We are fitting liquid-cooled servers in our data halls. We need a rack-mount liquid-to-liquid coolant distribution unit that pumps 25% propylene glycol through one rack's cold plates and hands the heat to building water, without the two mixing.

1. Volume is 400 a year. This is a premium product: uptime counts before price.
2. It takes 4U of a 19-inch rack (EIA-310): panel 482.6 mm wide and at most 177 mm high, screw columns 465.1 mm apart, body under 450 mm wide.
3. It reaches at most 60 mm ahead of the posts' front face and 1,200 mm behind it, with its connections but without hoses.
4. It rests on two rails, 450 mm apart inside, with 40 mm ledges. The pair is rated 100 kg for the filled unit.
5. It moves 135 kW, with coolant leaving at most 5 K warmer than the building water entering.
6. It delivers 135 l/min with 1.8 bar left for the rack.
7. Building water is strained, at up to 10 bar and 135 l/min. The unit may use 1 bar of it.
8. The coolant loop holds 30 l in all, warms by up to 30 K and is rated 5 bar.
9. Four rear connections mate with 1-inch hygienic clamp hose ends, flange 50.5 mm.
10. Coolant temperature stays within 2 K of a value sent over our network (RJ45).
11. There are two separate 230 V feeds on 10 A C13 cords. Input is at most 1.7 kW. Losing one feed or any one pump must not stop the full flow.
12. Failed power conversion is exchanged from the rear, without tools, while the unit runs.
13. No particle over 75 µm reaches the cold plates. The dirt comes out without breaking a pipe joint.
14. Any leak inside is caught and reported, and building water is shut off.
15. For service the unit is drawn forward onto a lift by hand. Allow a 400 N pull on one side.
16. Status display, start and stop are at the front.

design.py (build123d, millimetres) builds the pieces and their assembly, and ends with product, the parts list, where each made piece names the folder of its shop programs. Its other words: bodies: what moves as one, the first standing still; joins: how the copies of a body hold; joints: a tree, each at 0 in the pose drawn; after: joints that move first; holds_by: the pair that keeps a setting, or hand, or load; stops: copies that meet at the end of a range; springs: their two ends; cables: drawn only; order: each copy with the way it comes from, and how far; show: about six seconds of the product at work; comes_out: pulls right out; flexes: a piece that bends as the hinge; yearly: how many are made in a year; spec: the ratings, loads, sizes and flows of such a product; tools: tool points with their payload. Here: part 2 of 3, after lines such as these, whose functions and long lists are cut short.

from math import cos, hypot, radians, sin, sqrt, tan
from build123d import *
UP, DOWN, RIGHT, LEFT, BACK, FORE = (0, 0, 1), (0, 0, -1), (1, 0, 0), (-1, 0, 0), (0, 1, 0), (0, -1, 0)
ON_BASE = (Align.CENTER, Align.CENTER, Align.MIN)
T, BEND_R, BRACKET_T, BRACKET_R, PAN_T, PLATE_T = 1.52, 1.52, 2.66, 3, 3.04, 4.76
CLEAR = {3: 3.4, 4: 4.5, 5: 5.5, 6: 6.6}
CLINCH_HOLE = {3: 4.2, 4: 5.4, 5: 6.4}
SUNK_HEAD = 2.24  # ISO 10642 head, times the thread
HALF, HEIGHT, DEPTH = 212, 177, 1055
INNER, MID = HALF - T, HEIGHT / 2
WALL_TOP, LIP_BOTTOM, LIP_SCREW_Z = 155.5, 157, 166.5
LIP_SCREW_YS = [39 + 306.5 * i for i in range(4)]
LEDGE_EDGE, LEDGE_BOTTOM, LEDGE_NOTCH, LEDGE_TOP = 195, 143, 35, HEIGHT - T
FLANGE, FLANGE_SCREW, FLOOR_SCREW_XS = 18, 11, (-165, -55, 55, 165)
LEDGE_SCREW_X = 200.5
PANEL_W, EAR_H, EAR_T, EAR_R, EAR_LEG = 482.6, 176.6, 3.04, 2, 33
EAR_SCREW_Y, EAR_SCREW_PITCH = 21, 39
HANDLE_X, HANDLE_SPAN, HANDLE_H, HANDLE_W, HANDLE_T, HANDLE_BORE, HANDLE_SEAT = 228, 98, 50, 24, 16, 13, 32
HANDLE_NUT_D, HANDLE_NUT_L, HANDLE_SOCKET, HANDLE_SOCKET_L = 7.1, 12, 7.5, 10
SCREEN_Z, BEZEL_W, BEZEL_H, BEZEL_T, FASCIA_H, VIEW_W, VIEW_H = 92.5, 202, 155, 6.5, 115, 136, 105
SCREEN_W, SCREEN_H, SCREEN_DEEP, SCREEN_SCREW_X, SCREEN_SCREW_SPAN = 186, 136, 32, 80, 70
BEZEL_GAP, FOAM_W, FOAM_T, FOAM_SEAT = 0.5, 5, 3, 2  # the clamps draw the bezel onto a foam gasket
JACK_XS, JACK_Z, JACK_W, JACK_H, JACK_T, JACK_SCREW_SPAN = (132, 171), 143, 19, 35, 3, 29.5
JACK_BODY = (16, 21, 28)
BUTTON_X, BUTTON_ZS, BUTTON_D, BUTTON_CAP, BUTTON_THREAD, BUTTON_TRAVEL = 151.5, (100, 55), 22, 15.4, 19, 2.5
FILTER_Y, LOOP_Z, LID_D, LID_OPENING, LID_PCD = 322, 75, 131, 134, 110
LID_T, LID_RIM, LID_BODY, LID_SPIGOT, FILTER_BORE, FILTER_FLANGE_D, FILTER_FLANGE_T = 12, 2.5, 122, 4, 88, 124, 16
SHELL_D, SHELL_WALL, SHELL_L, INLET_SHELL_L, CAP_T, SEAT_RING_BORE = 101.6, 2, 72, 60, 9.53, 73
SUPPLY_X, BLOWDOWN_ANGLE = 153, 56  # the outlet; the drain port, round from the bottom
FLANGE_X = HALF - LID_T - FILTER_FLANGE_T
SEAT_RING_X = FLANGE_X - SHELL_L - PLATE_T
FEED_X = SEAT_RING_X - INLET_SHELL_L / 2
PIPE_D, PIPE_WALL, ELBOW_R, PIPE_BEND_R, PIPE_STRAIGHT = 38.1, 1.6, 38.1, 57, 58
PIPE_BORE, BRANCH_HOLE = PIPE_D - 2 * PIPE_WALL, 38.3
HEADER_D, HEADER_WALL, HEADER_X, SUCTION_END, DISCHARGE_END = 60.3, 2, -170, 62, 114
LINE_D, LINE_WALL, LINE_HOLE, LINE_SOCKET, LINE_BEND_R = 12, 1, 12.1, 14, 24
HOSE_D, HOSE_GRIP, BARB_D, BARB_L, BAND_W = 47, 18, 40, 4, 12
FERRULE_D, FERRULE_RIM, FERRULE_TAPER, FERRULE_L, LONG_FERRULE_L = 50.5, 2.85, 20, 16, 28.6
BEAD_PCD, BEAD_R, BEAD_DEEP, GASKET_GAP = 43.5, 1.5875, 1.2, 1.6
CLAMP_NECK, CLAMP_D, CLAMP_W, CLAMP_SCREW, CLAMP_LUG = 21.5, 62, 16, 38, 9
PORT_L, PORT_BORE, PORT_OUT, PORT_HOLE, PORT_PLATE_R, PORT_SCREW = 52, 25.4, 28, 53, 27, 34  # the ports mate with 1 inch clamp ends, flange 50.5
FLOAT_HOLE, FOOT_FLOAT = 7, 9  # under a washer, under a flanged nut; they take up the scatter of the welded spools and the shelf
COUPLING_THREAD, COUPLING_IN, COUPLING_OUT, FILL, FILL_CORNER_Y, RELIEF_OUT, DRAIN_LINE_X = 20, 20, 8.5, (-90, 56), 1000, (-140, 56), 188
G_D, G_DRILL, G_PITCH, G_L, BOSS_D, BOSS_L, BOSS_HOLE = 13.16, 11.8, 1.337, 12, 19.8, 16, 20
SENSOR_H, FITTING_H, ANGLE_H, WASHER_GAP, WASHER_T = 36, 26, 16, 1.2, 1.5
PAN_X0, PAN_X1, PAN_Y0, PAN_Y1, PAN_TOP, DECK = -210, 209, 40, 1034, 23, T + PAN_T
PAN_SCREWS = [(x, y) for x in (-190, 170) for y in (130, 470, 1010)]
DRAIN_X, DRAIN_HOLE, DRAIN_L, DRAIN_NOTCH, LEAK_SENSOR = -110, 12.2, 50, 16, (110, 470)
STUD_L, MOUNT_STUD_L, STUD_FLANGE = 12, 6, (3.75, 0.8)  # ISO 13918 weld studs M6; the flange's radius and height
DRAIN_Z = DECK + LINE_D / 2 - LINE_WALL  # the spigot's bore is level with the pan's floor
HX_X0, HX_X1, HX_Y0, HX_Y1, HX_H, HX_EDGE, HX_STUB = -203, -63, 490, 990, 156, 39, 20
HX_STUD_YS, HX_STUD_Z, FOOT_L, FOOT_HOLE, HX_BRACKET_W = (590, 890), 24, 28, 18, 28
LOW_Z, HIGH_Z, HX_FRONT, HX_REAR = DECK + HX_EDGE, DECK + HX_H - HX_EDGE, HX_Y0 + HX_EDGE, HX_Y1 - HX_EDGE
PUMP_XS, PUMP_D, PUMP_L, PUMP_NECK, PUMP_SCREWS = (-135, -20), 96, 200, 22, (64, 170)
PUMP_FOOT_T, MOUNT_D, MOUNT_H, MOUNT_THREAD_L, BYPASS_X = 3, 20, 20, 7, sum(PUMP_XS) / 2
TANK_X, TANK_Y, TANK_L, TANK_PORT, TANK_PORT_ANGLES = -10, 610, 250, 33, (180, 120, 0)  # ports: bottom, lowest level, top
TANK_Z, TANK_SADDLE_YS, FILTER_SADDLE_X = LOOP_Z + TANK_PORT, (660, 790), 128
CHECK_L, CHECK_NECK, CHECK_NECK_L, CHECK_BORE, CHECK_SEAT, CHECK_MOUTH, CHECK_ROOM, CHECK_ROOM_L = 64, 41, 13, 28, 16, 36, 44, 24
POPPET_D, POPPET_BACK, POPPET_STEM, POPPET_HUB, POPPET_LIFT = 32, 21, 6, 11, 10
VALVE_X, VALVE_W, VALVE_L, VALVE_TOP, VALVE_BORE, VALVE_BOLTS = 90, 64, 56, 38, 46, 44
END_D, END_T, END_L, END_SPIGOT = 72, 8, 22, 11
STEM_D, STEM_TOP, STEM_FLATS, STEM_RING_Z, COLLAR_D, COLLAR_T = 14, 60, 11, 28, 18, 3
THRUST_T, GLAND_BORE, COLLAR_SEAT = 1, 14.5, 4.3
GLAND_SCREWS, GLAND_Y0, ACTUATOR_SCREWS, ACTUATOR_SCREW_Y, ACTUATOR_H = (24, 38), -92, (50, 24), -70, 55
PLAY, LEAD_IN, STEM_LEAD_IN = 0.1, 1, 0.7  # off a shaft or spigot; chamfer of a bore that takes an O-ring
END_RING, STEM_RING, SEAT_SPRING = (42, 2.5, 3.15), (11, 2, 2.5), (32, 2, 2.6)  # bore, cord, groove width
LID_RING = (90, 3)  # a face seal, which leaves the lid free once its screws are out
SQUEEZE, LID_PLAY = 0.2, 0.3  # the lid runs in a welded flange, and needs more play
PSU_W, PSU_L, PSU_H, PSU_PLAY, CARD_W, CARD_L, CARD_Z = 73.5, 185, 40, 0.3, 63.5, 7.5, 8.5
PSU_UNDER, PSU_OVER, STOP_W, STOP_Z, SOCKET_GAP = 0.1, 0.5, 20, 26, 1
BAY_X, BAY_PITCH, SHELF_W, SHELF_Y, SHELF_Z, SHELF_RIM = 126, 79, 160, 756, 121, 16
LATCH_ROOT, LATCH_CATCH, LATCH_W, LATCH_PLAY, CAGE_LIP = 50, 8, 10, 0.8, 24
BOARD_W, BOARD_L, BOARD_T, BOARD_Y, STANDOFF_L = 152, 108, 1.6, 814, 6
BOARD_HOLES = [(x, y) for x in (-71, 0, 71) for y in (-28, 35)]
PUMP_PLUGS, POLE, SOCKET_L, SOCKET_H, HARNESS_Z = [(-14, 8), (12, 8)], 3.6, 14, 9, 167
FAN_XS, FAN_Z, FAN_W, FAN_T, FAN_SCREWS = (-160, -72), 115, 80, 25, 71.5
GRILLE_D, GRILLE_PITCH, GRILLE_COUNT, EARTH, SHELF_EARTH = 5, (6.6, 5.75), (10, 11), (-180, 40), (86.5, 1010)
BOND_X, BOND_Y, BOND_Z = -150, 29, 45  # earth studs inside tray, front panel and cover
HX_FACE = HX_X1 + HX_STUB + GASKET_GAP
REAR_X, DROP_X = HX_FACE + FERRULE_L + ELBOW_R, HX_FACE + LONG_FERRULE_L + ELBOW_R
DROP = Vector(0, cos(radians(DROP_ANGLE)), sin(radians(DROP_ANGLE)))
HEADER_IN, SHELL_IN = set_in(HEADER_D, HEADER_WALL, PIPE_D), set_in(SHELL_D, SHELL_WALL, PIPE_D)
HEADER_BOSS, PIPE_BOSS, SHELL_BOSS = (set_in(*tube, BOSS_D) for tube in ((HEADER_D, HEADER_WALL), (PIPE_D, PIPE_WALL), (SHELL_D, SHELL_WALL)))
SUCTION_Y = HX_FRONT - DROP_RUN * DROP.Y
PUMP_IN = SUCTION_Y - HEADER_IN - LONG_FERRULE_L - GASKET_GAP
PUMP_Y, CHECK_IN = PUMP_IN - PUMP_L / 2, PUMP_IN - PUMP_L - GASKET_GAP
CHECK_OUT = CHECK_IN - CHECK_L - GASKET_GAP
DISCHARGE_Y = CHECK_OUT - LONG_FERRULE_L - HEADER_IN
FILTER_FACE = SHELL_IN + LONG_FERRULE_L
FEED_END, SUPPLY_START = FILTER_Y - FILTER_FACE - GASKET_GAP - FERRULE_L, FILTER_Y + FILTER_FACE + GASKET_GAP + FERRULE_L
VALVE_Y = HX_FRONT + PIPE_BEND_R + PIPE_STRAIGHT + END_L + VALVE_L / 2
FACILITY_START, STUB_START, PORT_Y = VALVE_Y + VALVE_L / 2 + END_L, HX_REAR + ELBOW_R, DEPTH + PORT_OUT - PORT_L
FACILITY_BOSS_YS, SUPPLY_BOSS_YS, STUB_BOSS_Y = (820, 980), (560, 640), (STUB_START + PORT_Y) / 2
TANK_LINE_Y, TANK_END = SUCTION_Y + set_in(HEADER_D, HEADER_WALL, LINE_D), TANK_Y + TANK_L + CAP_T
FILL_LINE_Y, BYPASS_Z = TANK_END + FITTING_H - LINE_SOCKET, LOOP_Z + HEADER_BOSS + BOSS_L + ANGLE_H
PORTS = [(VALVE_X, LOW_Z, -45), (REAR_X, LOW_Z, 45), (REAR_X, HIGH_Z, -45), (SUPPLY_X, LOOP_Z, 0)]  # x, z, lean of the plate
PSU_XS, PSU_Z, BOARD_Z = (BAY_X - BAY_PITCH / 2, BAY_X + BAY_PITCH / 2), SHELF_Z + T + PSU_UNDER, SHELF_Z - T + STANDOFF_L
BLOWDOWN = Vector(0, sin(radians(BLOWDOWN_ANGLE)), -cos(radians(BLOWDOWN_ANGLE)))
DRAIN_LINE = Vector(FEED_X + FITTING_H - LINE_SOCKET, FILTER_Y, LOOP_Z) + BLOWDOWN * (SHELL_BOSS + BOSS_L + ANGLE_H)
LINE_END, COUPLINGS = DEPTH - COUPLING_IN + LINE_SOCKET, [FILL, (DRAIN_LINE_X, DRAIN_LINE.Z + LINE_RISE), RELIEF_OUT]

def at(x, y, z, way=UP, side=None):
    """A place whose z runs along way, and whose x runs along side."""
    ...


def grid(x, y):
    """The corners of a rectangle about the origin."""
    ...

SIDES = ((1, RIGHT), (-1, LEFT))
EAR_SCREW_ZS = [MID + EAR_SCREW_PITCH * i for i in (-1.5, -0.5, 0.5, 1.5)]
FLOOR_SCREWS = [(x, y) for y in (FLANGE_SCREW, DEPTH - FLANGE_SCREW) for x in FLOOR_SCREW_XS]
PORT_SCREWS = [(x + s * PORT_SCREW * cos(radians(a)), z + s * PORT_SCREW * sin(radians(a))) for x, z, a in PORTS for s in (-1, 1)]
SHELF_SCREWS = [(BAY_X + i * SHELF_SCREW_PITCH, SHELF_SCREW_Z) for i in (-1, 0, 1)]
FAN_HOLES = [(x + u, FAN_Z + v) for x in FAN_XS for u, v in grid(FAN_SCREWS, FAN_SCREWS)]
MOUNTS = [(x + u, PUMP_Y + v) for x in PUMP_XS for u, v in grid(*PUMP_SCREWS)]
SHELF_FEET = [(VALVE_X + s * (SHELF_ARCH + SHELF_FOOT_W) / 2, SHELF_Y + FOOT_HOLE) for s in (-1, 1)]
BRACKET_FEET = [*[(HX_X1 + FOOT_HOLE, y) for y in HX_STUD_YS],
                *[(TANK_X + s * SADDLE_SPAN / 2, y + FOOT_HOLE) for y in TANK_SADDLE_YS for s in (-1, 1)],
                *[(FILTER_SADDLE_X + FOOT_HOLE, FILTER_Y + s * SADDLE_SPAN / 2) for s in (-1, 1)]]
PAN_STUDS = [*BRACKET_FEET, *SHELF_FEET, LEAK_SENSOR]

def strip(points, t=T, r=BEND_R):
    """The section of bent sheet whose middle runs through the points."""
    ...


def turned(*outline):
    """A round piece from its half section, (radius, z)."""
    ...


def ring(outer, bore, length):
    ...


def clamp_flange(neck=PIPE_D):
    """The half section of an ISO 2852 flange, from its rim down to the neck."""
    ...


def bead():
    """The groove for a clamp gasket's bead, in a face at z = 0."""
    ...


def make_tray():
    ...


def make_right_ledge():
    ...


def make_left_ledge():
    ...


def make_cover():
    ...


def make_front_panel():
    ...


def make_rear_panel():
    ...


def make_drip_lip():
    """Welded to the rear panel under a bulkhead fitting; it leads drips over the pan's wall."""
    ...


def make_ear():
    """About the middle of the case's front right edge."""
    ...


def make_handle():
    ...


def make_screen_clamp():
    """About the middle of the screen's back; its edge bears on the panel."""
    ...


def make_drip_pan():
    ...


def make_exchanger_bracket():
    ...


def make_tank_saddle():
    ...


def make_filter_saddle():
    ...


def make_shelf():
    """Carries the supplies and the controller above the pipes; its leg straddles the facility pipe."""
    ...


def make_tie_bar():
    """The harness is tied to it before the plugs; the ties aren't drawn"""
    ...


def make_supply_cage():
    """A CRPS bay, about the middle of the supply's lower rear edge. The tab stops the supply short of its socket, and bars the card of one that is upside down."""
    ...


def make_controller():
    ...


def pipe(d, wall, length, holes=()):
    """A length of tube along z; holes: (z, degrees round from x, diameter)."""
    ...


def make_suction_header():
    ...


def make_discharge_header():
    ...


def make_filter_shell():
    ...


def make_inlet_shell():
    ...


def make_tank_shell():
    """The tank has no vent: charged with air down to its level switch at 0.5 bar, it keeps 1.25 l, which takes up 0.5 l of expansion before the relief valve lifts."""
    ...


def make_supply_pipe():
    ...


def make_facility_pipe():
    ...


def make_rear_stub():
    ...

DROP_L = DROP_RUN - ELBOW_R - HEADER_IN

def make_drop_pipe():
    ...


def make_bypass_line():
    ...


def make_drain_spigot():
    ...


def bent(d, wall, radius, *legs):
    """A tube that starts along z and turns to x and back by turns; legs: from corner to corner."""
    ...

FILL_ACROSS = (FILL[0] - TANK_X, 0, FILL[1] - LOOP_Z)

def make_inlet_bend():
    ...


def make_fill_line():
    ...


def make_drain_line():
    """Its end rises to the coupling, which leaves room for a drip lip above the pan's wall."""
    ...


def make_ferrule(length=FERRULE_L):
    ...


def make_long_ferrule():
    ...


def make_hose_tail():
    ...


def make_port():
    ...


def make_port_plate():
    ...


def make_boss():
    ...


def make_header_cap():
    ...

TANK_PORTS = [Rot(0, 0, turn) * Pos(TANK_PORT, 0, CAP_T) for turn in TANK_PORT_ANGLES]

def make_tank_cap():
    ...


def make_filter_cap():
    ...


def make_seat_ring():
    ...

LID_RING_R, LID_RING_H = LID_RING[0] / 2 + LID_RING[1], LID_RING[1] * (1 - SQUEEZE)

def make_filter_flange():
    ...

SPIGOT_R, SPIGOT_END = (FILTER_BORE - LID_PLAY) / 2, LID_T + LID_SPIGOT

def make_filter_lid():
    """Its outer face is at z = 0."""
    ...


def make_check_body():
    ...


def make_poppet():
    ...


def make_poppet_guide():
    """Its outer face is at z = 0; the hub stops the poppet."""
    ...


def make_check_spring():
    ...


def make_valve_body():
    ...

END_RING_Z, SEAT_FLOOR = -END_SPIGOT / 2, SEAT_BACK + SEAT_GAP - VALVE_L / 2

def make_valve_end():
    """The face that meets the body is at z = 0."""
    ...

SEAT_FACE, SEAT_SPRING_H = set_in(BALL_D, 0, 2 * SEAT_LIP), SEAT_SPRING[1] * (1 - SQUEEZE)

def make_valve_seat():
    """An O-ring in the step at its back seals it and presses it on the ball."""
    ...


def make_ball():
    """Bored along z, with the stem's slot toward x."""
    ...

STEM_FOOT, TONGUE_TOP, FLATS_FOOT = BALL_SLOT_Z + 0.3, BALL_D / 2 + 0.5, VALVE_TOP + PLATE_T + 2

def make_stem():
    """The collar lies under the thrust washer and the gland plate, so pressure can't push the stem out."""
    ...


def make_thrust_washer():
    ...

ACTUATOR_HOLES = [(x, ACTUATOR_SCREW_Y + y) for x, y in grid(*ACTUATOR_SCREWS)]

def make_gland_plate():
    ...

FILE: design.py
# ---------------------------------------------------------------- bought units

def make_exchanger():
    """Brazed plate pack. Each side's channels are drawn as one passage"""
    with BuildPart() as pack:
        with BuildSketch(Plane.YZ.offset(HX_X0)), Locations(((HX_Y0 + HX_Y1) / 2, DECK + HX_H / 2)):
            RectangleRounded(HX_Y1 - HX_Y0, HX_H, 25)
        extrude(amount=HX_X1 - HX_X0)
        with BuildSketch(Plane.YZ.offset(HX_X0 + 10)), Locations(*[((HX_Y0 + HX_Y1) / 2, z) for z in (LOW_Z, HIGH_Z)]):
            SlotCenterToCenter(HX_REAR - HX_FRONT, HX_EDGE + 20)
        extrude(amount=HX_X1 - HX_X0 - 20, mode=Mode.SUBTRACT)
        with Locations(*[at(HX_X1 + HX_STUB, y, z, LEFT) for y in (HX_FRONT, HX_REAR) for z in (LOW_Z, HIGH_Z)]):
            add(make_ferrule(HX_STUB))
            Hole(PIPE_BORE / 2, 2 * HX_STUB)
        with Locations(*[at(HX_X1, y, DECK + HX_STUD_Z, RIGHT) for y in HX_STUD_YS]):
            Cylinder(6 / 2, 12, align=ON_BASE)
    return pack.part


PUMP_FOOT, PUMP_TOP, PUMP_BLOCK = DECK + MOUNT_H - LOOP_Z, 76, (56, 130)


def make_pump():
    """In-line canned pump with its drive on top, on a foot that is screwed down from above. Rotor and impeller aren't drawn"""
    with BuildPart() as pump:
        body = PUMP_L - 2 * PUMP_NECK
        Cylinder(PUMP_D / 2, body, rotation=(90, 0, 0))
        chamfer(pump.edges().filter_by(GeomType.CIRCLE), 10)
        with Locations((0, 0, PUMP_FOOT)):
            Box(*PUMP_BLOCK, PUMP_TOP - PUMP_FOOT, align=ON_BASE)
            Box(PUMP_SCREWS[0] + MOUNT_D, PUMP_SCREWS[1] + MOUNT_D, PUMP_FOOT_T, align=ON_BASE)
            with Locations(*grid(*PUMP_SCREWS)):
                Hole(CLEAR[6] / 2, PUMP_FOOT_T)
        with Locations(at(0, PUMP_L / 2, 0, FORE), at(0, -PUMP_L / 2, 0, BACK)):
            add(make_ferrule(PUMP_NECK))
            Hole(PIPE_BORE / 2, PUMP_L)
    return pump.part


def make_elbow():
    with BuildPart() as elbow:
        with BuildSketch():
            Circle(PIPE_D / 2)
            Circle(PIPE_BORE / 2, mode=Mode.SUBTRACT)
        revolve(axis=Axis((ELBOW_R, 0, 0), BACK), revolution_arc=90)
    return elbow.part


def make_suction_hose():
    return bent(HOSE_D, (HOSE_D - PIPE_D) / 2, ELBOW_R, ELBOW_R + HOSE_GRIP, ELBOW_R + HOSE_GRIP)


def make_hose_band():
    """Drawn tight, into the hose."""
    with BuildPart() as band:
        add(ring(HOSE_D + 0.6, HOSE_D - 1, BAND_W))
        with Locations((HOSE_D / 2, 0, 0)):
            Box(9, 20, BAND_W, align=(Align.MIN, Align.CENTER, Align.MIN))
    return band.part


def braided(d, wall, braid, length):
    """A corrugated stainless hose with a plain tube at each end. Its corrugations aren't drawn"""
    with BuildPart() as hose:
        add(pipe(d, wall, length))
        with Locations((0, 0, 20)):
            add(ring(braid, d, length - 36))
    return hose.part


def make_clamp_half(hole):
    """Half of a bolted ISO 2852 clamp; the pipe runs along z, the half lies toward y."""
    with BuildPart() as half:
        flank = [(r, z + GASKET_GAP / 2) for r, z in clamp_flange(2 * CLAMP_NECK)[1:]]
        side = [(FERRULE_D / 2 + 1, flank[0][1]), *flank, (CLAMP_NECK, CLAMP_W / 2), (CLAMP_D / 2, CLAMP_W / 2)]
        add(turned(*side, *[(r, -z) for r, z in reversed(side)]))
        with GridLocations(2 * CLAMP_SCREW - 3, 1, 2, 1):
            Box(15, 2 * CLAMP_LUG, CLAMP_W)
        split(bisect_by=Plane.XZ.offset(-1), keep=Keep.BOTTOM)
        with Locations(at(0, 0, 0, BACK)), GridLocations(2 * CLAMP_SCREW, 1, 2, 1):
            Hole(hole / 2, CLAMP_D)
    return half.part


def make_gasket():
    with BuildPart() as gasket:
        thick = GASKET_GAP / (1 - SQUEEZE)
        with Locations((0, 0, -thick / 2)):
            add(ring(FERRULE_D - 0.5, PIPE_BORE + 0.2, thick))
        with Locations(at(0, 0, GASKET_GAP / 2), at(0, 0, -GASKET_GAP / 2, DOWN)):
            add(bead())
    return gasket.part


ELEMENT_D, ELEMENT_RIM, ELEMENT_MOUTH, ELEMENT_NOSE, ELEMENT_L, ELEMENT_SEAL = 72, 87, 54, 21, 70, (72, 5)
ELEMENT_X = SEAT_RING_X + PLATE_T + ELEMENT_SEAL[1] * (1 - SQUEEZE)


def make_element():
    """A basket that is fed through its mouth, so that the dirt comes out in it. The cone finds the seat ring, a lip keeps the O-ring,
    and the lid presses on the knob at the closed end. The pleated mesh over its windows isn't drawn"""
    with BuildPart() as basket:
        r, rim, mouth, floor, top = ELEMENT_D / 2, ELEMENT_RIM / 2, ELEMENT_MOUTH / 2, ELEMENT_L + 3, HALF - SPIGOT_END - ELEMENT_X
        add(turned((0, ELEMENT_L), (r - 2, ELEMENT_L), (r - 2, -9), (mouth, -ELEMENT_NOSE), (mouth + 2, -ELEMENT_NOSE), (r, -9), (r, 0),
                   (rim - 1, 0), (rim - 1, -3), (rim, -3), (rim, 1), (r, 6), (r, ELEMENT_L), (rim, ELEMENT_L), (rim, floor),
                   (6, floor), (6, top - 2), (16, top - 2), (16, top), (0, top)))
        with Locations((0, 0, ELEMENT_L / 2 + 3)), PolarLocations(r, 6):
            Box(16, 30, ELEMENT_L - 10, mode=Mode.SUBTRACT)
    return basket.part

def plug(height, d=18, tip=0, bore=0):
    """A unit with a G1/4 stud (ISO 1179-2). Its hexagon seats on the port's face at z = 0, round the groove for the sealing ring."""
    with BuildPart() as unit:
        with BuildSketch():
            RegularPolygon(19 / 2, 6, major_radius=False)
        extrude(amount=9)
        Cylinder(d / 2, height, align=ON_BASE)
        Hole(17.6 / 2, WASHER_GAP)
        with Locations((0, 0, -G_L)):
            Cylinder(G_D / 2, G_L + WASHER_GAP, align=ON_BASE)
        if tip:
            Cylinder(2, 2 * (G_L + tip))
        if bore:
            Hole(bore / 2, G_L + height)
    return unit.part


def make_fitting():
    with BuildPart() as fitting:
        add(plug(FITTING_H, bore=LINE_D - 2 * LINE_WALL))
        with Locations((0, 0, FITTING_H)):
            Hole(LINE_D / 2, LINE_SOCKET)
    return fitting.part


def make_angle_fitting(height, passage):
    """Screws in along z and takes a tube from x. Its lock nut isn't drawn, and the bypass and relief valves are drawn shut"""
    with BuildPart() as fitting:
        add(plug(height))
        with Locations(at(0, 0, ANGLE_H, RIGHT)):
            Cylinder(8.5, FITTING_H, align=ON_BASE)
            Cylinder(LINE_D / 2 - LINE_WALL, FITTING_H, align=ON_BASE, mode=Mode.SUBTRACT)
        with Locations(at(FITTING_H, 0, ANGLE_H, RIGHT)):
            Hole(LINE_D / 2, LINE_SOCKET)
        Hole(4.5, passage)
    return fitting.part


def make_coupling(valved=True):
    """A bulkhead fitting; the panel's face is at z = 0. Its hexagon lies inside the case and its panel nut outside, so that it is tightened
    on its line before the panel goes on. A valved one is shut until a hose is plugged on."""
    with BuildPart() as coupling:
        r = COUPLING_THREAD / 2
        add(turned((0, -COUPLING_IN), (8.5, -COUPLING_IN), (8.5, -T), (r, -T), (r, COUPLING_OUT), (7, COUPLING_OUT), (7, 26), (5.5, 26), (5.5, 40), (0, 40)))
        with BuildSketch(Plane.XY.offset(-T)):
            RegularPolygon(24 / 2, 6, major_radius=False)
        extrude(amount=-6)
        with Locations(at(0, 0, -COUPLING_IN, DOWN)):
            Hole(LINE_D / 2, LINE_SOCKET)
            if not valved:
                Hole(4.5, COUPLING_IN + 40)
    return coupling.part


HUB_D, HUB_H = 24, 22

def make_actuator():
    with BuildPart() as actuator:
        with BuildSketch(), Locations((0, GLAND_Y0)):
            RectangleRounded(VALVE_W, VALVE_L / 2 - GLAND_Y0, 6, align=(Align.CENTER, Align.MIN))
        extrude(amount=ACTUATOR_H)
        Hole(HUB_D / 2 + PLAY, HUB_H + 1)
        with Locations(*ACTUATOR_HOLES):
            Hole(5 / 2, 10)
    return actuator.part


def make_actuator_hub():
    with BuildPart() as hub:
        with BuildSketch():
            Circle(STEM_D / 2)
            Rectangle(STEM_D, STEM_FLATS, mode=Mode.INTERSECT)
        socket = extrude(amount=HUB_H, mode=Mode.PRIVATE)
        Cylinder(HUB_D / 2, HUB_H - 2, align=ON_BASE)
        add(socket, mode=Mode.SUBTRACT)
    return hub.part


def make_screen():
    """The panel's face is at z = 0."""
    with BuildPart() as screen:
        with BuildSketch(Plane.YZ):
            with BuildLine():
                y, flat = BEZEL_H / 2, FASCIA_H / 2
                Polyline((flat, BEZEL_T), (-flat, BEZEL_T))
                Polyline((-y, 2.5), (-y, BEZEL_GAP), (y, BEZEL_GAP), (y, 2.5))
                for s in (-1, 1):
                    TangentArc((s * flat, BEZEL_T), (s * y, 2.5), tangent=(s, -0.05))
            make_face()
        extrude(amount=BEZEL_W / 2, both=True)
        fillet(screen.edges().filter_by(Axis.Z), 6)
        with Locations((0, 0, BEZEL_T - 2.5)):
            Box(BEZEL_W, FASCIA_H, BEZEL_T, align=ON_BASE, mode=Mode.SUBTRACT)
            Box(VIEW_W + 6.5, VIEW_H + 6.5, 2.6, mode=Mode.SUBTRACT)
        with BuildSketch(Plane.XY.offset(FOAM_SEAT)):
            RectangleRounded(SCREEN_W + 2 * FOAM_W + 3, SCREEN_H + 2 * FOAM_W + 3, FOAM_W)
        extrude(amount=-FOAM_SEAT, mode=Mode.SUBTRACT)
        with BuildSketch(Plane.XY.offset(FOAM_SEAT)):
            RectangleRounded(SCREEN_W, SCREEN_H, 3)
        extrude(amount=-SCREEN_DEEP - FOAM_SEAT)
        with Locations(*[(x, y, -SCREEN_DEEP) for x, y in grid(2 * SCREEN_SCREW_X, SCREEN_SCREW_SPAN)]):
            Hole(5 / 2, 11)
    return screen.part


def make_screen_gasket():
    with BuildPart() as gasket:
        with BuildSketch(Plane.XY.offset(FOAM_SEAT / 2)):
            RectangleRounded(SCREEN_W + 2 * FOAM_W + 2, SCREEN_H + 2 * FOAM_W + 2, FOAM_W)
            RectangleRounded(SCREEN_W + 2, SCREEN_H + 2, 2, mode=Mode.SUBTRACT)
        extrude(amount=FOAM_T / 2, both=True)
    return gasket.part


def make_screen_fascia():
    with BuildPart() as fascia:
        with BuildSketch(Plane.XY.offset(BEZEL_T - 2.5)):
            Rectangle(BEZEL_W, FASCIA_H)
            Rectangle(VIEW_W, VIEW_H, mode=Mode.SUBTRACT)
        extrude(amount=2)
    return fascia.part


def make_screen_glass():
    with BuildPart() as glass, Locations((0, 0, BEZEL_T - 3)):
        Box(VIEW_W + 6, VIEW_H + 6, 1)
    return glass.part


JACK_FACE, JACK_FLOOR = JACK_T + 0.6, -6.5


def make_jack():
    """RJ45 (IEC 60603-7): opening 11.9 x 6.8, latch slots 6.3 and 4.06, catch 2.4 behind the face."""
    with BuildPart() as jack:
        with BuildSketch():
            RectangleRounded(JACK_W, JACK_H, 1.5)
        extrude(amount=JACK_FACE)
        with Locations((0, 9.5, JACK_T)):
            Box(JACK_W, JACK_H, 1, align=(Align.CENTER, Align.MIN, Align.MIN), mode=Mode.SUBTRACT)
        Box(*JACK_BODY, align=(Align.CENTER, Align.CENTER, Align.MAX))
        for width, height, front, back in ((11.9, 6.8, 0, 8.7), (6.3, 8.4, 0, 11), (4.06, 10, 0, 11), (6.3, 10, 2.4, 11)):
            with Locations((0, JACK_FLOOR, JACK_FACE - front)):
                Box(width, height, back - front, align=(Align.CENTER, Align.MIN, Align.MAX), mode=Mode.SUBTRACT)
        with GridLocations(1, JACK_SCREW_SPAN, 1, 2):
            Hole(3 / 2, 2 * JACK_FACE)
    return jack.part


def make_jack_contacts():
    with BuildPart() as contacts:
        with BuildSketch(Plane.YZ), Locations((JACK_FLOOR, JACK_FACE - 2)):
            Polygon((0, 0), (0.5, 0), (2.5, -6), (2, -6), (0, -0.6), align=None)
        wire = extrude(amount=0.22, both=True, mode=Mode.PRIVATE)
        with GridLocations(1.02, 1, 8, 1):
            add(wire)
        with Locations((0, JACK_FLOOR, JACK_FACE - 2.3)):
            Box(8, 0.2, 0.6, align=(Align.CENTER, Align.MIN, Align.CENTER))
    return contacts.part


def make_button():
    bore, r = BUTTON_CAP / 2 + PLAY, BUTTON_THREAD / 2
    return turned((0, -30), (r - 0.5, -30), (r - 0.5, -14), (r, -14), (r, 0), (BUTTON_D / 2, 0), (BUTTON_D / 2, 2), (bore + 1, 3.2),
                  (bore, 3.2), (bore, -BUTTON_TRAVEL), (0, -BUTTON_TRAVEL))


def make_button_cap():
    with BuildPart() as cap:
        Cylinder(BUTTON_CAP / 2, 6.5, align=ON_BASE)
        fillet(cap.edges().sort_by(Axis.Z)[-1], 0.5)
    return cap.part


INLET, INLET_SIZE = at(12, 0, PSU_H / 2, BACK), (30, 22, 21)


def make_supply():
    """CRPS 185 x 73.5 x 40, about the middle of its lower rear edge. Its own fan and grilles aren't drawn"""
    with BuildPart() as supply:
        with BuildSketch(Plane.XZ), Locations((0, PSU_H / 2)):
            RectangleRounded(PSU_W, PSU_H, 2)
        extrude(amount=PSU_L)
        chamfer(supply.faces().sort_by(Axis.Y)[0].edges(), 1)
        with Locations((0, -PSU_L, CARD_Z)):
            Box(CARD_W, 2 * CARD_L, 1.57)
        with Locations((PSU_W / 2, 0, PSU_H / 2)):
            Box(12, 2 * LATCH_ROOT, LATCH_W + 2, mode=Mode.SUBTRACT)
        with Locations(INLET):
            Box(*INLET_SIZE, align=(Align.CENTER, Align.CENTER, Align.MAX), mode=Mode.SUBTRACT)
    return supply.part


def make_supply_inlet():
    """IEC 60320 C14: recess 24.25 x 16.3, the earth pin 4 off and 3 longer."""
    with BuildPart() as inlet:
        Box(*INLET_SIZE, align=(Align.CENTER, Align.CENTER, Align.MAX))
        Box(24.25, 16.3, 2 * 18, mode=Mode.SUBTRACT)
        for x, y, length in ((-7, 2, 12), (7, 2, 12), (0, -2, 15)):
            with Locations((x, y, -18)):
                Box(2, 4, length, align=ON_BASE)
    return inlet.part


def make_supply_handle():
    """The hook-and-loop strap on it, which retains the mains cord, isn't drawn"""
    with BuildPart() as handle:
        with BuildSketch(Plane.YZ.offset(-18)):
            add(strip([(0, 4), (26, 4), (26, PSU_H - 4), (0, PSU_H - 4)], 4, 3))
        extrude(amount=2, both=True)
    return handle.part


def make_supply_latch():
    with BuildPart() as latch:
        with BuildSketch(Plane.XY.offset(PSU_H / 2)), Locations((PSU_W / 2, 0)):
            Polygon((-0.8, -LATCH_ROOT), (0, -LATCH_ROOT), (0, -LATCH_CATCH - 8), (1.7, -LATCH_CATCH), (0, -LATCH_CATCH), (0, 18), (-0.8, 18), align=None)
        extrude(amount=LATCH_W / 2, both=True)
    return latch.part


def make_supply_socket():
    """Card-edge socket; its mouth is at y = 0."""
    with BuildPart() as socket:
        Box(CARD_W + 6, SOCKET_L, SOCKET_H, align=(Align.CENTER, Align.MAX, Align.MIN))
        slot = Plane.XZ.shift_origin((0, 0, PSU_Z + CARD_Z - BOARD_Z - BOARD_T))
        for deep, funnel in ((0, 3), (1.5, 0), (CARD_L + 0.5, 0)):
            with BuildSketch(slot.offset(deep)):
                Rectangle(CARD_W + 1 + funnel, 1.8 + funnel)
        loft(ruled=True, mode=Mode.SUBTRACT)
    return socket.part


def make_fan():
    with BuildPart() as fan:
        with BuildSketch():
            RectangleRounded(FAN_W, FAN_W, 4)
            Circle(FAN_W / 2 - 2, mode=Mode.SUBTRACT)
            Circle(16)
            with Locations(*grid(FAN_SCREWS, FAN_SCREWS)):
                Circle(4.3 / 2, mode=Mode.SUBTRACT)
        extrude(amount=FAN_T)
        with PolarLocations(0, 2):
            Box(FAN_W - 2, 3, 3, align=ON_BASE)
        with Locations((0, 0, FAN_T / 2 + 1)), PolarLocations(25.5, 7):
            Box(21, 18, 1.2, rotation=(45, 0, 0))
    return fan.part


def make_mount():
    top = MOUNT_H - MOUNT_THREAD_L
    return turned((3, 1), (4, 1), (4, 0), (MOUNT_D / 2, 0), (MOUNT_D / 2, MOUNT_H), (3, MOUNT_H), (3, top), (0, top), (0, MOUNT_THREAD_L), (3, MOUNT_THREAD_L))


def make_leak_sensor():
    with BuildPart() as sensor:
        Box(20, 20, T, align=ON_BASE)
        with Locations((25, 0, 0)):
            Box(30, 20, 12, align=ON_BASE)
        Hole(FOOT_FLOAT / 2, 2 * T)
    return sensor.part


# ---------------------------------------------------------------- standard parts

def screw(d, length, head, high, top):
    """A headed screw; top: the head's diameter at its crown."""
    with BuildPart() as piece:
        add(turned((0, -length), (d / 2, -length), (d / 2, 0), (head / 2, 0), (head / 2, high * 0.4), (top / 2, high), (0, high)))
        with BuildSketch(Plane.XY.offset(high)):
            RegularPolygon(0.35 * d, 6)
        extrude(amount=-high / 2, mode=Mode.SUBTRACT)
    return piece.part


def sunk_screw(d, length):
    with BuildPart() as piece:
        r = d * SUNK_HEAD / 2
        add(turned((0, -length), (d / 2, -length), (d / 2, d / 2 - r), (r, 0), (0, 0)))
        with BuildSketch():
            RegularPolygon(0.36 * d, 6)
        extrude(amount=-0.4 * d, mode=Mode.SUBTRACT)
    return piece.part


def nut(d, flats, high):
    with BuildPart() as piece:
        with BuildSketch():
            RegularPolygon(flats / 2, 6, major_radius=False)
            Circle(d / 2, mode=Mode.SUBTRACT)
        extrude(amount=high)
    return piece.part


def lock_nut(d, flats, high, overall):
    with BuildPart() as piece:
        add(nut(d, flats, high))
        add(turned((d / 2, high), (0.47 * flats, high), (0.4 * flats, overall), (d / 2, overall)))
    return piece.part


def weld_stud(length):
    r, high = STUD_FLANGE
    return turned((0, 0), (r, 0), (r, high), (3, high), (3, length), (0, length))


def flange_nut():
    with BuildPart() as piece:
        add(lock_nut(6, 10, 6, 8))
        add(ring(14.2, 6, 1.1))
    return piece.part


def blind_nut():
    """Closed on top, so that the pan holds water."""
    r = CLINCH_HOLE[3] / 2
    return turned((1.5, -0.9), (r, -0.9), (r, 0), (6.35 / 2, 0), (6.35 / 2, 3), (1.9, 3.5), (1.9, 9.6), (0, 9.6), (0, 5.3), (1.5, 5.3))


def clinch_nut(d, body, high):
    r = CLINCH_HOLE[d] / 2
    return turned((d / 2, -0.9), (r, -0.9), (r, 0), (body / 2, 0), (body / 2, high), (d / 2, high))


def o_ring(bore, cord, *_):
    with BuildPart() as piece:
        Torus((bore + cord) / 2, cord / 2)
    return piece.part


# ---------------------------------------------------------------- places

VALVE, LID = Pos(VALVE_X, VALVE_Y, LOW_Z), at(HALF, FILTER_Y, LOOP_Z, LEFT, BACK)
GLAND = VALVE * Pos(0, 0, VALVE_TOP)
VALVE_ENDS = [VALVE * at(0, s * VALVE_L / 2, 0, way) for s, way in ((-1, FORE), (1, BACK))]
SCREEN, EARS = at(0, 0, SCREEN_Z, FORE), [Pos(HALF, 0, MID), Pos(-HALF, 0, MID) * Rot(0, 180, 0)]
HANDLES = [at(s * HANDLE_X, 0, MID, FORE, UP) for s in (1, -1)]
JACKS, BUTTONS = [at(x, 0, JACK_Z, FORE) for x in JACK_XS], [at(BUTTON_X, 0, z, FORE) for z in BUTTON_ZS]
JACK_SCREWS = [at(x, T, JACK_Z + s * JACK_SCREW_SPAN / 2, BACK) for x in JACK_XS for s in (-1, 1)]
CHECKS, BAYS = [at(x, CHECK_IN, LOOP_Z, FORE) for x in PUMP_XS], [Pos(x, DEPTH, PSU_Z) for x in PSU_XS]
HX_PORTS = [(HX_FRONT, LOW_Z), (HX_FRONT, HIGH_Z), (HX_REAR, LOW_Z), (HX_REAR, HIGH_Z)]
JOINTS = [*[at(HX_FACE - GASKET_GAP / 2, y, z, RIGHT, BACK) for y, z in HX_PORTS],
          *[at(x, y + GASKET_GAP / 2, LOOP_Z, FORE) for y in (PUMP_IN, CHECK_IN, CHECK_OUT) for x in PUMP_XS],
          at(FEED_X, FILTER_Y - FILTER_FACE - GASKET_GAP / 2, LOOP_Z, FORE), at(SUPPLY_X, FILTER_Y + FILTER_FACE + GASKET_GAP / 2, LOOP_Z, FORE)]
FERRULES = [*[at(HX_FACE, y, z, RIGHT) for y, z in (HX_PORTS[0], *HX_PORTS[2:])],
            at(FEED_X, FEED_END + FERRULE_L, LOOP_Z, FORE), at(SUPPLY_X, SUPPLY_START - FERRULE_L, LOOP_Z, BACK)]
LONG_FERRULES = [*[at(x, PUMP_IN + GASKET_GAP, LOOP_Z, BACK) for x in PUMP_XS],
                 *[at(x, CHECK_OUT, LOOP_Z, FORE) for x in PUMP_XS],
                 at(FEED_X, FILTER_Y - FILTER_FACE, LOOP_Z, BACK), at(SUPPLY_X, FILTER_Y + FILTER_FACE, LOOP_Z, FORE)]
ELBOWS = [at(HX_FACE + FERRULE_L, HX_REAR, z, RIGHT, BACK) for z in (LOW_Z, HIGH_Z)]
HOSE_TAIL, DROP_PIPE = at(HX_FACE, HX_FRONT, HIGH_Z, RIGHT, tuple(-DROP)), at(DROP_X, SUCTION_Y, LOOP_Z, tuple(DROP)) * Pos(0, 0, HEADER_IN)
BANDS = [tail * Pos(0, 0, end - BARB_L - 1 - BAND_W) * Rot(0, 0, turn) for tail, end, turn in ((HOSE_TAIL, LONG_FERRULE_L, -120), (DROP_PIPE, DROP_L, -90))]
BOSSES = [*[at(VALVE_X + PIPE_BOSS, y, LOW_Z, RIGHT) for y in FACILITY_BOSS_YS], *[at(SUPPLY_X, y, LOOP_Z + PIPE_BOSS) for y in SUPPLY_BOSS_YS],
          *[at(REAR_X - PIPE_BOSS, STUB_BOSS_Y, z, LEFT) for z in (LOW_Z, HIGH_Z)], at(DROP_X, DISCHARGE_Y, LOOP_Z + HEADER_BOSS),
          at(BYPASS_X, DISCHARGE_Y, LOOP_Z + HEADER_BOSS, UP, BACK), at(BYPASS_X, SUCTION_Y, LOOP_Z + HEADER_BOSS, UP, FORE),
          *[at(x, FILTER_Y, LOOP_Z, way, side) * Pos(0, 0, SHELL_BOSS) for x, way, side in ((SUPPLY_X, UP, BACK), (FEED_X, UP, BACK), (FEED_X, tuple(BLOWDOWN), RIGHT))]]
MOUTHS = [boss * Pos(0, 0, BOSS_L) for boss in BOSSES]
TANK_CAPS = [at(TANK_X, TANK_Y, TANK_Z, FORE, UP), at(TANK_X, TANK_Y + TANK_L, TANK_Z, BACK, UP)]
TANK_LOW, TANK_MID, TANK_HIGH = ([cap * port for cap in TANK_CAPS] for port in TANK_PORTS)
SENSORS, FLOW_SENSORS = [MOUTHS[1], *MOUTHS[3:7], TANK_MID[1]], [MOUTHS[0], MOUTHS[2]]
SKIN_SCREWS = [*[at(x, y, 0, DOWN) for x, y in FLOOR_SCREWS],
               *[at(s * LEDGE_SCREW_X, DEPTH - FLANGE_SCREW, LEDGE_TOP) for s in (1, -1)],
               *[at(s * HALF, y, LIP_SCREW_Z, way) for s, way in SIDES for y in LIP_SCREW_YS]]
EAR_SCREWS = [at(s * (HALF + EAR_T), EAR_SCREW_Y, z, way) for s, way in SIDES for z in EAR_SCREW_ZS]
EARTHS = [at(EARTH[0], DEPTH, EARTH[1], FORE), at(*SHELF_EARTH, SHELF_Z, DOWN, LEFT)]

BONDS = [at(BOND_X, BOND_Y, T), at(BOND_X, T, BOND_Z, BACK), at(BOND_X, SHELF_EARTH[1], LEDGE_TOP, DOWN)]
LUGS, BULKHEADS = [p * Pos(0, 0, z) for studs, z in ((EARTHS, T), (BONDS, STUD_FLANGE[1])) for p in studs], [at(x, DEPTH, z, BACK) for x, z in COUPLINGS]
BOARD = Pos(BAY_X, BOARD_Y, BOARD_Z)

if __name__ == "__main__":
    sunk_m3, button_m5, cap_m5, cap_m6 = sunk_screw(3, 6), screw(5, 10, 9.5, 2.75, 3.8), (8.5, 5, 8.5), (10, 6, 10)
    sensor, flip = plug(SENSOR_H, tip=12), Rot(180, 0, 0)
    assembly = Compound(children=[
        Pos() * make_tray(),  # Tray-1
        Pos() * make_right_ledge(),  # Right ledge-1
        Pos() * make_left_ledge(),  # Left ledge-1
        Pos() * make_cover(),  # Cover-1
        Pos() * make_front_panel(),  # Front panel-1
        Pos() * make_rear_panel(),  # Rear panel-1
        *[Pos(x, 0, 0) for x, _ in COUPLINGS] * make_drip_lip(),  # Drip lip
        *EARS * make_ear(),  # Ear
        *HANDLES * make_handle(),  # Handle
        *[h * Pos(s * HANDLE_SPAN / 2, 0, HANDLE_SEAT) for h in HANDLES for s in (-1, 1)] * screw(5, 30, 9.5, 2.75, 3.8),  # Handle screw
        *[h * Pos(s * HANDLE_SPAN / 2, 0, -EAR_T) for h in HANDLES for s in (-1, 1)] * ring(HANDLE_NUT_D, 5, HANDLE_NUT_L),  # Handle nut
        *EAR_SCREWS * button_m5,  # Ear screw
        *[p * Pos(0, 0, -EAR_T - 2 * T) * flip for p in EAR_SCREWS] * clinch_nut(5, 8.7, 2),  # Ear nut
        *SKIN_SCREWS * sunk_m3,  # Skin screw

        *[p * Pos(0, 0, -2 * T) * flip for p in SKIN_SCREWS] * clinch_nut(3, 6.3, 1.5),  # Skin nut
        SCREEN * make_screen(),  # Screen-1
        SCREEN * make_screen_gasket(),  # Screen gasket-1
        SCREEN * make_screen_fascia(),  # Screen fascia-1
        SCREEN * make_screen_glass(),  # Screen glass-1
        *[Pos(0, SCREEN_DEEP, SCREEN_Z) * Rot(0, turn, 0) for turn in (0, 180)] * make_screen_clamp(),  # Screen clamp
        *[at(x, SCREEN_DEEP + T, SCREEN_Z + z, BACK) for x, z in grid(2 * SCREEN_SCREW_X, SCREEN_SCREW_SPAN)] * button_m5,  # Screen screw
        *JACKS * make_jack(),  # Network jack
        *JACKS * make_jack_contacts(),  # Jack contacts
        *JACK_SCREWS * ring(7, 3.2, 0.5),  # Jack washer
        *[p * Pos(0, 0, 0.5) for p in JACK_SCREWS] * screw(3, 5, 5.6, 2.4, 3.2),  # Jack screw
        *BUTTONS * make_button(),  # Button
        *BUTTONS * make_button_cap(),  # Button cap
        *[at(BUTTON_X, T, z, BACK) for z in BUTTON_ZS] * nut(BUTTON_THREAD, 22, 3),  # Button nut
        Pos() * make_drip_pan(),  # Drip pan-1
        at(DRAIN_X, PAN_Y1 - 2 * PAN_T, DRAIN_Z, BACK) * make_drain_spigot(),  # Drain spigot-1
        *[at(x, y, 0, DOWN) for x, y in PAN_SCREWS] * sunk_screw(3, 8),  # Pan screw
        *[Pos(x, y, DECK) for x, y in PAN_SCREWS] * blind_nut(),  # Blind nut
        *[Pos(x, y, DECK) for x, y in PAN_STUDS] * weld_stud(STUD_L),  # Pan stud
        *[Pos(x, y, DECK) for x, y in MOUNTS] * weld_stud(MOUNT_STUD_L),  # Mount stud
        *[Pos(x, y, DECK + BRACKET_T) for x, y in BRACKET_FEET] * flange_nut(),  # Pan nut
        *[Pos(x, y, DECK + T) for x, y in (*SHELF_FEET, LEAK_SENSOR)] * flange_nut(),  # Pan nut
        Pos(*LEAK_SENSOR, DECK) * make_leak_sensor(),  # Leak sensor-1
        Pos() * make_exchanger(),  # Exchanger-1
        *[at(HX_X1, y, DECK, UP, FORE) for y in HX_STUD_YS] * make_exchanger_bracket(),  # Exchanger bracket
        *[at(HX_X1 + BRACKET_T, y, DECK + HX_STUD_Z, RIGHT) for y in HX_STUD_YS] * lock_nut(6, 10, 5.2, 7),  # Exchanger nut
        *[Pos(x, PUMP_Y, LOOP_Z) for x in PUMP_XS] * make_pump(),  # Pump
        *[Pos(x, y, DECK) for x, y in MOUNTS] * make_mount(),  # Rubber mount
        *[Pos(x, y, DECK + MOUNT_H + PUMP_FOOT_T) for x, y in MOUNTS] * screw(6, 8, *cap_m6),  # Mount screw
        *JOINTS * make_gasket(),  # Gasket
        *JOINTS * make_clamp_half(CLEAR[6]),  # Clamp cap
        *[j * Rot(0, 0, 180) for j in JOINTS] * make_clamp_half(6),  # Clamp base
        *[j * at(s * CLAMP_SCREW, CLAMP_LUG, 0, BACK) for j in JOINTS for s in (-1, 1)] * screw(6, 20, *cap_m6),  # Clamp screw
        *FERRULES * make_ferrule(),  # Ferrule
        *LONG_FERRULES * make_long_ferrule(),  # Long ferrule
        *ELBOWS * make_elbow(),  # Elbow
        HOSE_TAIL * make_hose_tail(),  # Hose tail-1
        HOSE_TAIL * Pos(0, 0, LONG_FERRULE_L - HOSE_GRIP) * make_suction_hose(),  # Suction hose-1
        *BANDS * make_hose_band(),  # Hose band
        *BOSSES * make_boss(),  # Boss
        *[at(x, DEPTH + PORT_OUT, z, FORE) for x, z, _ in PORTS] * make_port(),  # Port
        *[at(x, DEPTH - T, z, FORE) * Rot(0, 0, lean) for x, z, lean in PORTS] * make_port_plate(),  # Port plate
        *[at(x, DEPTH, z, BACK) for x, z in PORT_SCREWS + SHELF_SCREWS] * ring(10, 5.3, 1),  # Rear washer
        *[at(x, DEPTH + 1, z, BACK) for x, z in PORT_SCREWS + SHELF_SCREWS] * screw(5, 8, 9.5, 2.75, 3.8),  # Rear screw
        at(HX_FACE + FERRULE_L, HX_FRONT, LOW_Z, RIGHT, BACK) * make_inlet_bend(),  # Inlet bend-1
        at(VALVE_X, FACILITY_START, LOW_Z, BACK) * make_facility_pipe(),  # Facility pipe-1
        at(SUPPLY_X, SUPPLY_START, LOOP_Z, BACK, UP) * make_supply_pipe(),  # Supply pipe-1
        *[at(REAR_X, STUB_START, z, BACK, LEFT) for z in (LOW_Z, HIGH_Z)] * make_rear_stub(),  # Rear stub
        at(HEADER_X, SUCTION_Y, LOOP_Z, RIGHT) * make_suction_header(),  # Suction header-1
        at(HEADER_X, DISCHARGE_Y, LOOP_Z, RIGHT) * make_discharge_header(),  # Discharge header-1
        *[at(x, y, LOOP_Z, way) for y, end in ((SUCTION_Y, SUCTION_END), (DISCHARGE_Y, DISCHARGE_END)) for x, way in ((HEADER_X, LEFT), (end, RIGHT))] * make_header_cap(),  # Header cap
        DROP_PIPE * make_drop_pipe(),  # Drop pipe-1
        at(FEED_X, DISCHARGE_Y + HEADER_IN, LOOP_Z, BACK) * braided(PIPE_D, PIPE_WALL, 48, FEED_END - DISCHARGE_Y - HEADER_IN),  # Feed hose-1
        MOUTHS[7] * make_angle_fitting(44, ANGLE_H - 6),  # Bypass valve-1
        *[MOUTHS[8], MOUTHS[11]] * make_angle_fitting(26, ANGLE_H + 5.5),  # Elbow fitting
        at(BYPASS_X, DISCHARGE_Y + FITTING_H - LINE_SOCKET, BYPASS_Z, BACK) * make_bypass_line(),  # Bypass line-1
        *CHECKS * make_check_body(),  # Check body
        *CHECKS * make_poppet(),  # Poppet
        *[c * Pos(0, 0, POPPET_BACK) for c in CHECKS] * make_check_spring(),  # Check spring
        *[c * Pos(0, 0, CHECK_L) * flip for c in CHECKS] * make_poppet_guide(),  # Poppet guide
        at(FLANGE_X - SHELL_L, FILTER_Y, LOOP_Z, RIGHT, BACK) * make_filter_shell(),  # Filter shell-1
        at(SEAT_RING_X - INLET_SHELL_L, FILTER_Y, LOOP_Z, RIGHT, FORE) * make_inlet_shell(),  # Inlet shell-1
        at(SEAT_RING_X - INLET_SHELL_L, FILTER_Y, LOOP_Z, LEFT) * make_filter_cap(),  # Filter cap-1
        at(SEAT_RING_X, FILTER_Y, LOOP_Z, RIGHT) * make_seat_ring(),  # Seat ring-1
        at(FLANGE_X, FILTER_Y, LOOP_Z, RIGHT, BACK) * make_filter_flange(),  # Filter flange-1
        at(FILTER_SADDLE_X, FILTER_Y, DECK, UP, FORE) * make_filter_saddle(),  # Filter saddle-1
        at(ELEMENT_X, FILTER_Y, LOOP_Z, RIGHT, BACK) * make_element(),  # Filter element-1
        at((SEAT_RING_X + PLATE_T + ELEMENT_X) / 2, FILTER_Y, LOOP_Z, RIGHT) * o_ring(*ELEMENT_SEAL),  # Element seal-1
        LID * make_filter_lid(),  # Filter lid-1
        LID * Pos(0, 0, LID_T + LID_RING_H / 2) * o_ring(*LID_RING),  # Lid seal-1
        *[LID * p * flip for p in PolarLocations(LID_PCD / 2, 6)] * sunk_screw(4, 20),  # Lid screw
        MOUTHS[9] * plug(32),  # Vent valve-1
        MOUTHS[10] * make_angle_fitting(34, ANGLE_H - 6),  # Relief valve-1
        at(*DRAIN_LINE, RIGHT, BACK) * make_drain_line(),  # Drain line-1
        at(TANK_X, TANK_Y, TANK_Z, BACK) * make_tank_shell(),  # Tank shell-1

        *TANK_CAPS * make_tank_cap(),  # Tank cap
        *[Pos(TANK_X, y, DECK) for y in TANK_SADDLE_YS] * make_tank_saddle(),  # Tank saddle
        *TANK_LOW * make_fitting(),  # Tube fitting
        TANK_MID[0] * plug(30, 14, tip=8),  # Level switch-1
        TANK_HIGH[0] * plug(24, 8),  # Charging valve-1
        TANK_HIGH[1] * plug(9),  # Tank plug-1
        at(TANK_X, TANK_LINE_Y, LOOP_Z, BACK) * braided(LINE_D, LINE_WALL, 16, TANK_Y - CAP_T - FITTING_H + LINE_SOCKET - TANK_LINE_Y),  # Tank hose-1
        at(TANK_X, FILL_LINE_Y, LOOP_Z, BACK, FILL_ACROSS) * make_fill_line(),  # Fill line-1
        BULKHEADS[0] * make_coupling(),  # Fill coupling-1
        BULKHEADS[1] * make_coupling(),  # Drain coupling-1
        BULKHEADS[2] * make_coupling(valved=False),  # Relief outlet-1
        *BULKHEADS * nut(COUPLING_THREAD, 24, 5),  # Coupling nut
        *[p * Pos(0, 0, (WASHER_GAP - WASHER_T) / 2) for p in MOUTHS + TANK_LOW + TANK_MID + TANK_HIGH] * ring(16.3, G_D, WASHER_T),  # Sealing washer
        *SENSORS * sensor,  # Sensor
        *FLOW_SENSORS * plug(SENSOR_H, tip=20),  # Flow sensor
        VALVE * make_valve_body(),  # Valve body-1
        *VALVE_ENDS * make_valve_end(),  # Valve end
        *[end * Pos(0, 0, END_RING_Z) for end in VALVE_ENDS] * o_ring(*END_RING),  # End seal

        *[end * Pos(0, 0, -VALVE_L / 2) for end in VALVE_ENDS] * make_valve_seat(),  # Valve seat
        *[end * Pos(0, 0, SEAT_FLOOR - SEAT_SPRING_H / 2) for end in VALVE_ENDS] * o_ring(*SEAT_SPRING),  # Seat seal
        *[VALVE_ENDS[1] * Pos(x, y, END_T) for x, y in grid(VALVE_BOLTS, VALVE_BOLTS)] * screw(5, 80, *cap_m5),  # Valve bolt
        *[VALVE_ENDS[0] * Pos(x, y, END_T) for x, y in grid(VALVE_BOLTS, VALVE_BOLTS)] * lock_nut(5, 8, 4.7, 6.2),  # Valve nut
        VALVE * at(0, 0, 0, BACK, UP) * make_ball(),  # Ball-1
        VALVE * make_stem(),  # Stem-1
        VALVE * Pos(0, 0, STEM_RING_Z) * o_ring(*STEM_RING),  # Stem seal-1
        GLAND * Pos(0, 0, COLLAR_T - COLLAR_SEAT) * make_thrust_washer(),  # Thrust washer-1
        GLAND * make_gland_plate(),  # Gland plate-1
        *[GLAND * Pos(x, y, PLATE_T) for x, y in grid(*GLAND_SCREWS)] * sunk_screw(5, 12),  # Gland screw
        GLAND * Pos(0, 0, PLATE_T) * make_actuator(),  # Actuator-1
        VALVE * Pos(0, 0, FLATS_FOOT) * make_actuator_hub(),  # Actuator hub-1
        *[GLAND * at(x, y, 0, DOWN) for x, y in ACTUATOR_HOLES] * screw(5, 12, *cap_m5),  # Actuator screw
        Pos() * make_shelf(),  # Shelf-1
        *[at(x, DEPTH - 2 * T, z, FORE) for x, z in SHELF_SCREWS] * clinch_nut(5, 8.7, 2),  # Shelf nut
        Pos(BAY_X, SHELF_Y) * make_tie_bar(),  # Tie bar-1
        *BAYS * make_supply_cage(),  # Supply cage
        *BAYS * make_supply(),  # Power supply
        *BAYS * make_supply_latch(),  # Supply latch
        *BAYS * make_supply_handle(),  # Supply handle
        *[bay * INLET for bay in BAYS] * make_supply_inlet(),  # Supply inlet
        BOARD * make_controller(),  # Controller-1
        *[Pos(x, DEPTH - PSU_L - SOCKET_GAP, BOARD_Z + BOARD_T) for x in PSU_XS] * make_supply_socket(),  # Supply socket
        *[BOARD * Pos(x, y, -STANDOFF_L) for x, y in BOARD_HOLES] * ring(CLINCH_HOLE[3], 3, STANDOFF_L),  # Standoff
        *[BOARD * Pos(x, y, BOARD_T) for x, y in BOARD_HOLES] * screw(3, 6, 5.6, 2.4, 3.2),  # Board screw
        *[at(x, DEPTH - T, FAN_Z, FORE) for x in FAN_XS] * make_fan(),  # Fan
        *[at(x, DEPTH, z, BACK) for x, z in FAN_HOLES] * screw(4.8, 13, 9.1, 4, 6.1),  # Fan screw
        *EARTHS * ring(6, 0, 12),  # Earth stud
        *BONDS * weld_stud(STUD_L),  # Bond stud
        *LUGS * ring(12, 6.4, 1),  # Earth lug
        *[p * Pos(0, 0, 1) for p in LUGS] * nut(6, 10, 5.2),  # Earth nut
    ])


# ---------------------------------------------------------------- product

def each(name, *numbers):
    """Copies of a piece: each("Ear", 2) is the first two, each("Ear", 3, 4) the third and fourth."""
    first, last = numbers if len(numbers) == 2 else (1, numbers[0])
    return [f"{name}-{n}" for n in range(first, last + 1)]


def put(copies, way=UP, travel=200):
    return {"put": [copies] if isinstance(copies, str) else copies, "from": way, "travel": travel}


def lead(copies, *moves):
    return {"put": [copies] if isinstance(copies, str) else copies, "path": moves}


def group(name, *steps):
    return {"group": name, "steps": list(steps)}


def clamp(n, free=None):
    """The steps that close clamp n. Where one side only is free, the far half goes on from there and is turned round the pipe."""
    joint = JOINTS[n - 1]
    turn = {"turn": {"at": tuple(joint.position), "axis": tuple(joint.z_axis.direction), "angle": 180}}
    cap, base = put(f"Clamp cap-{n}", free or UP), put(f"Clamp base-{n}", free or DOWN)
    halves = [cap | turn, base] if free == DOWN else [base | turn if free else base, cap]
    return [*halves, put(each("Clamp screw", 2 * n - 1, 2 * n))]


def made(material, finish, *names):
    return {name: {"folder": name.lower().replace(" ", "_"), "material": material, "finish": finish} for name in names}
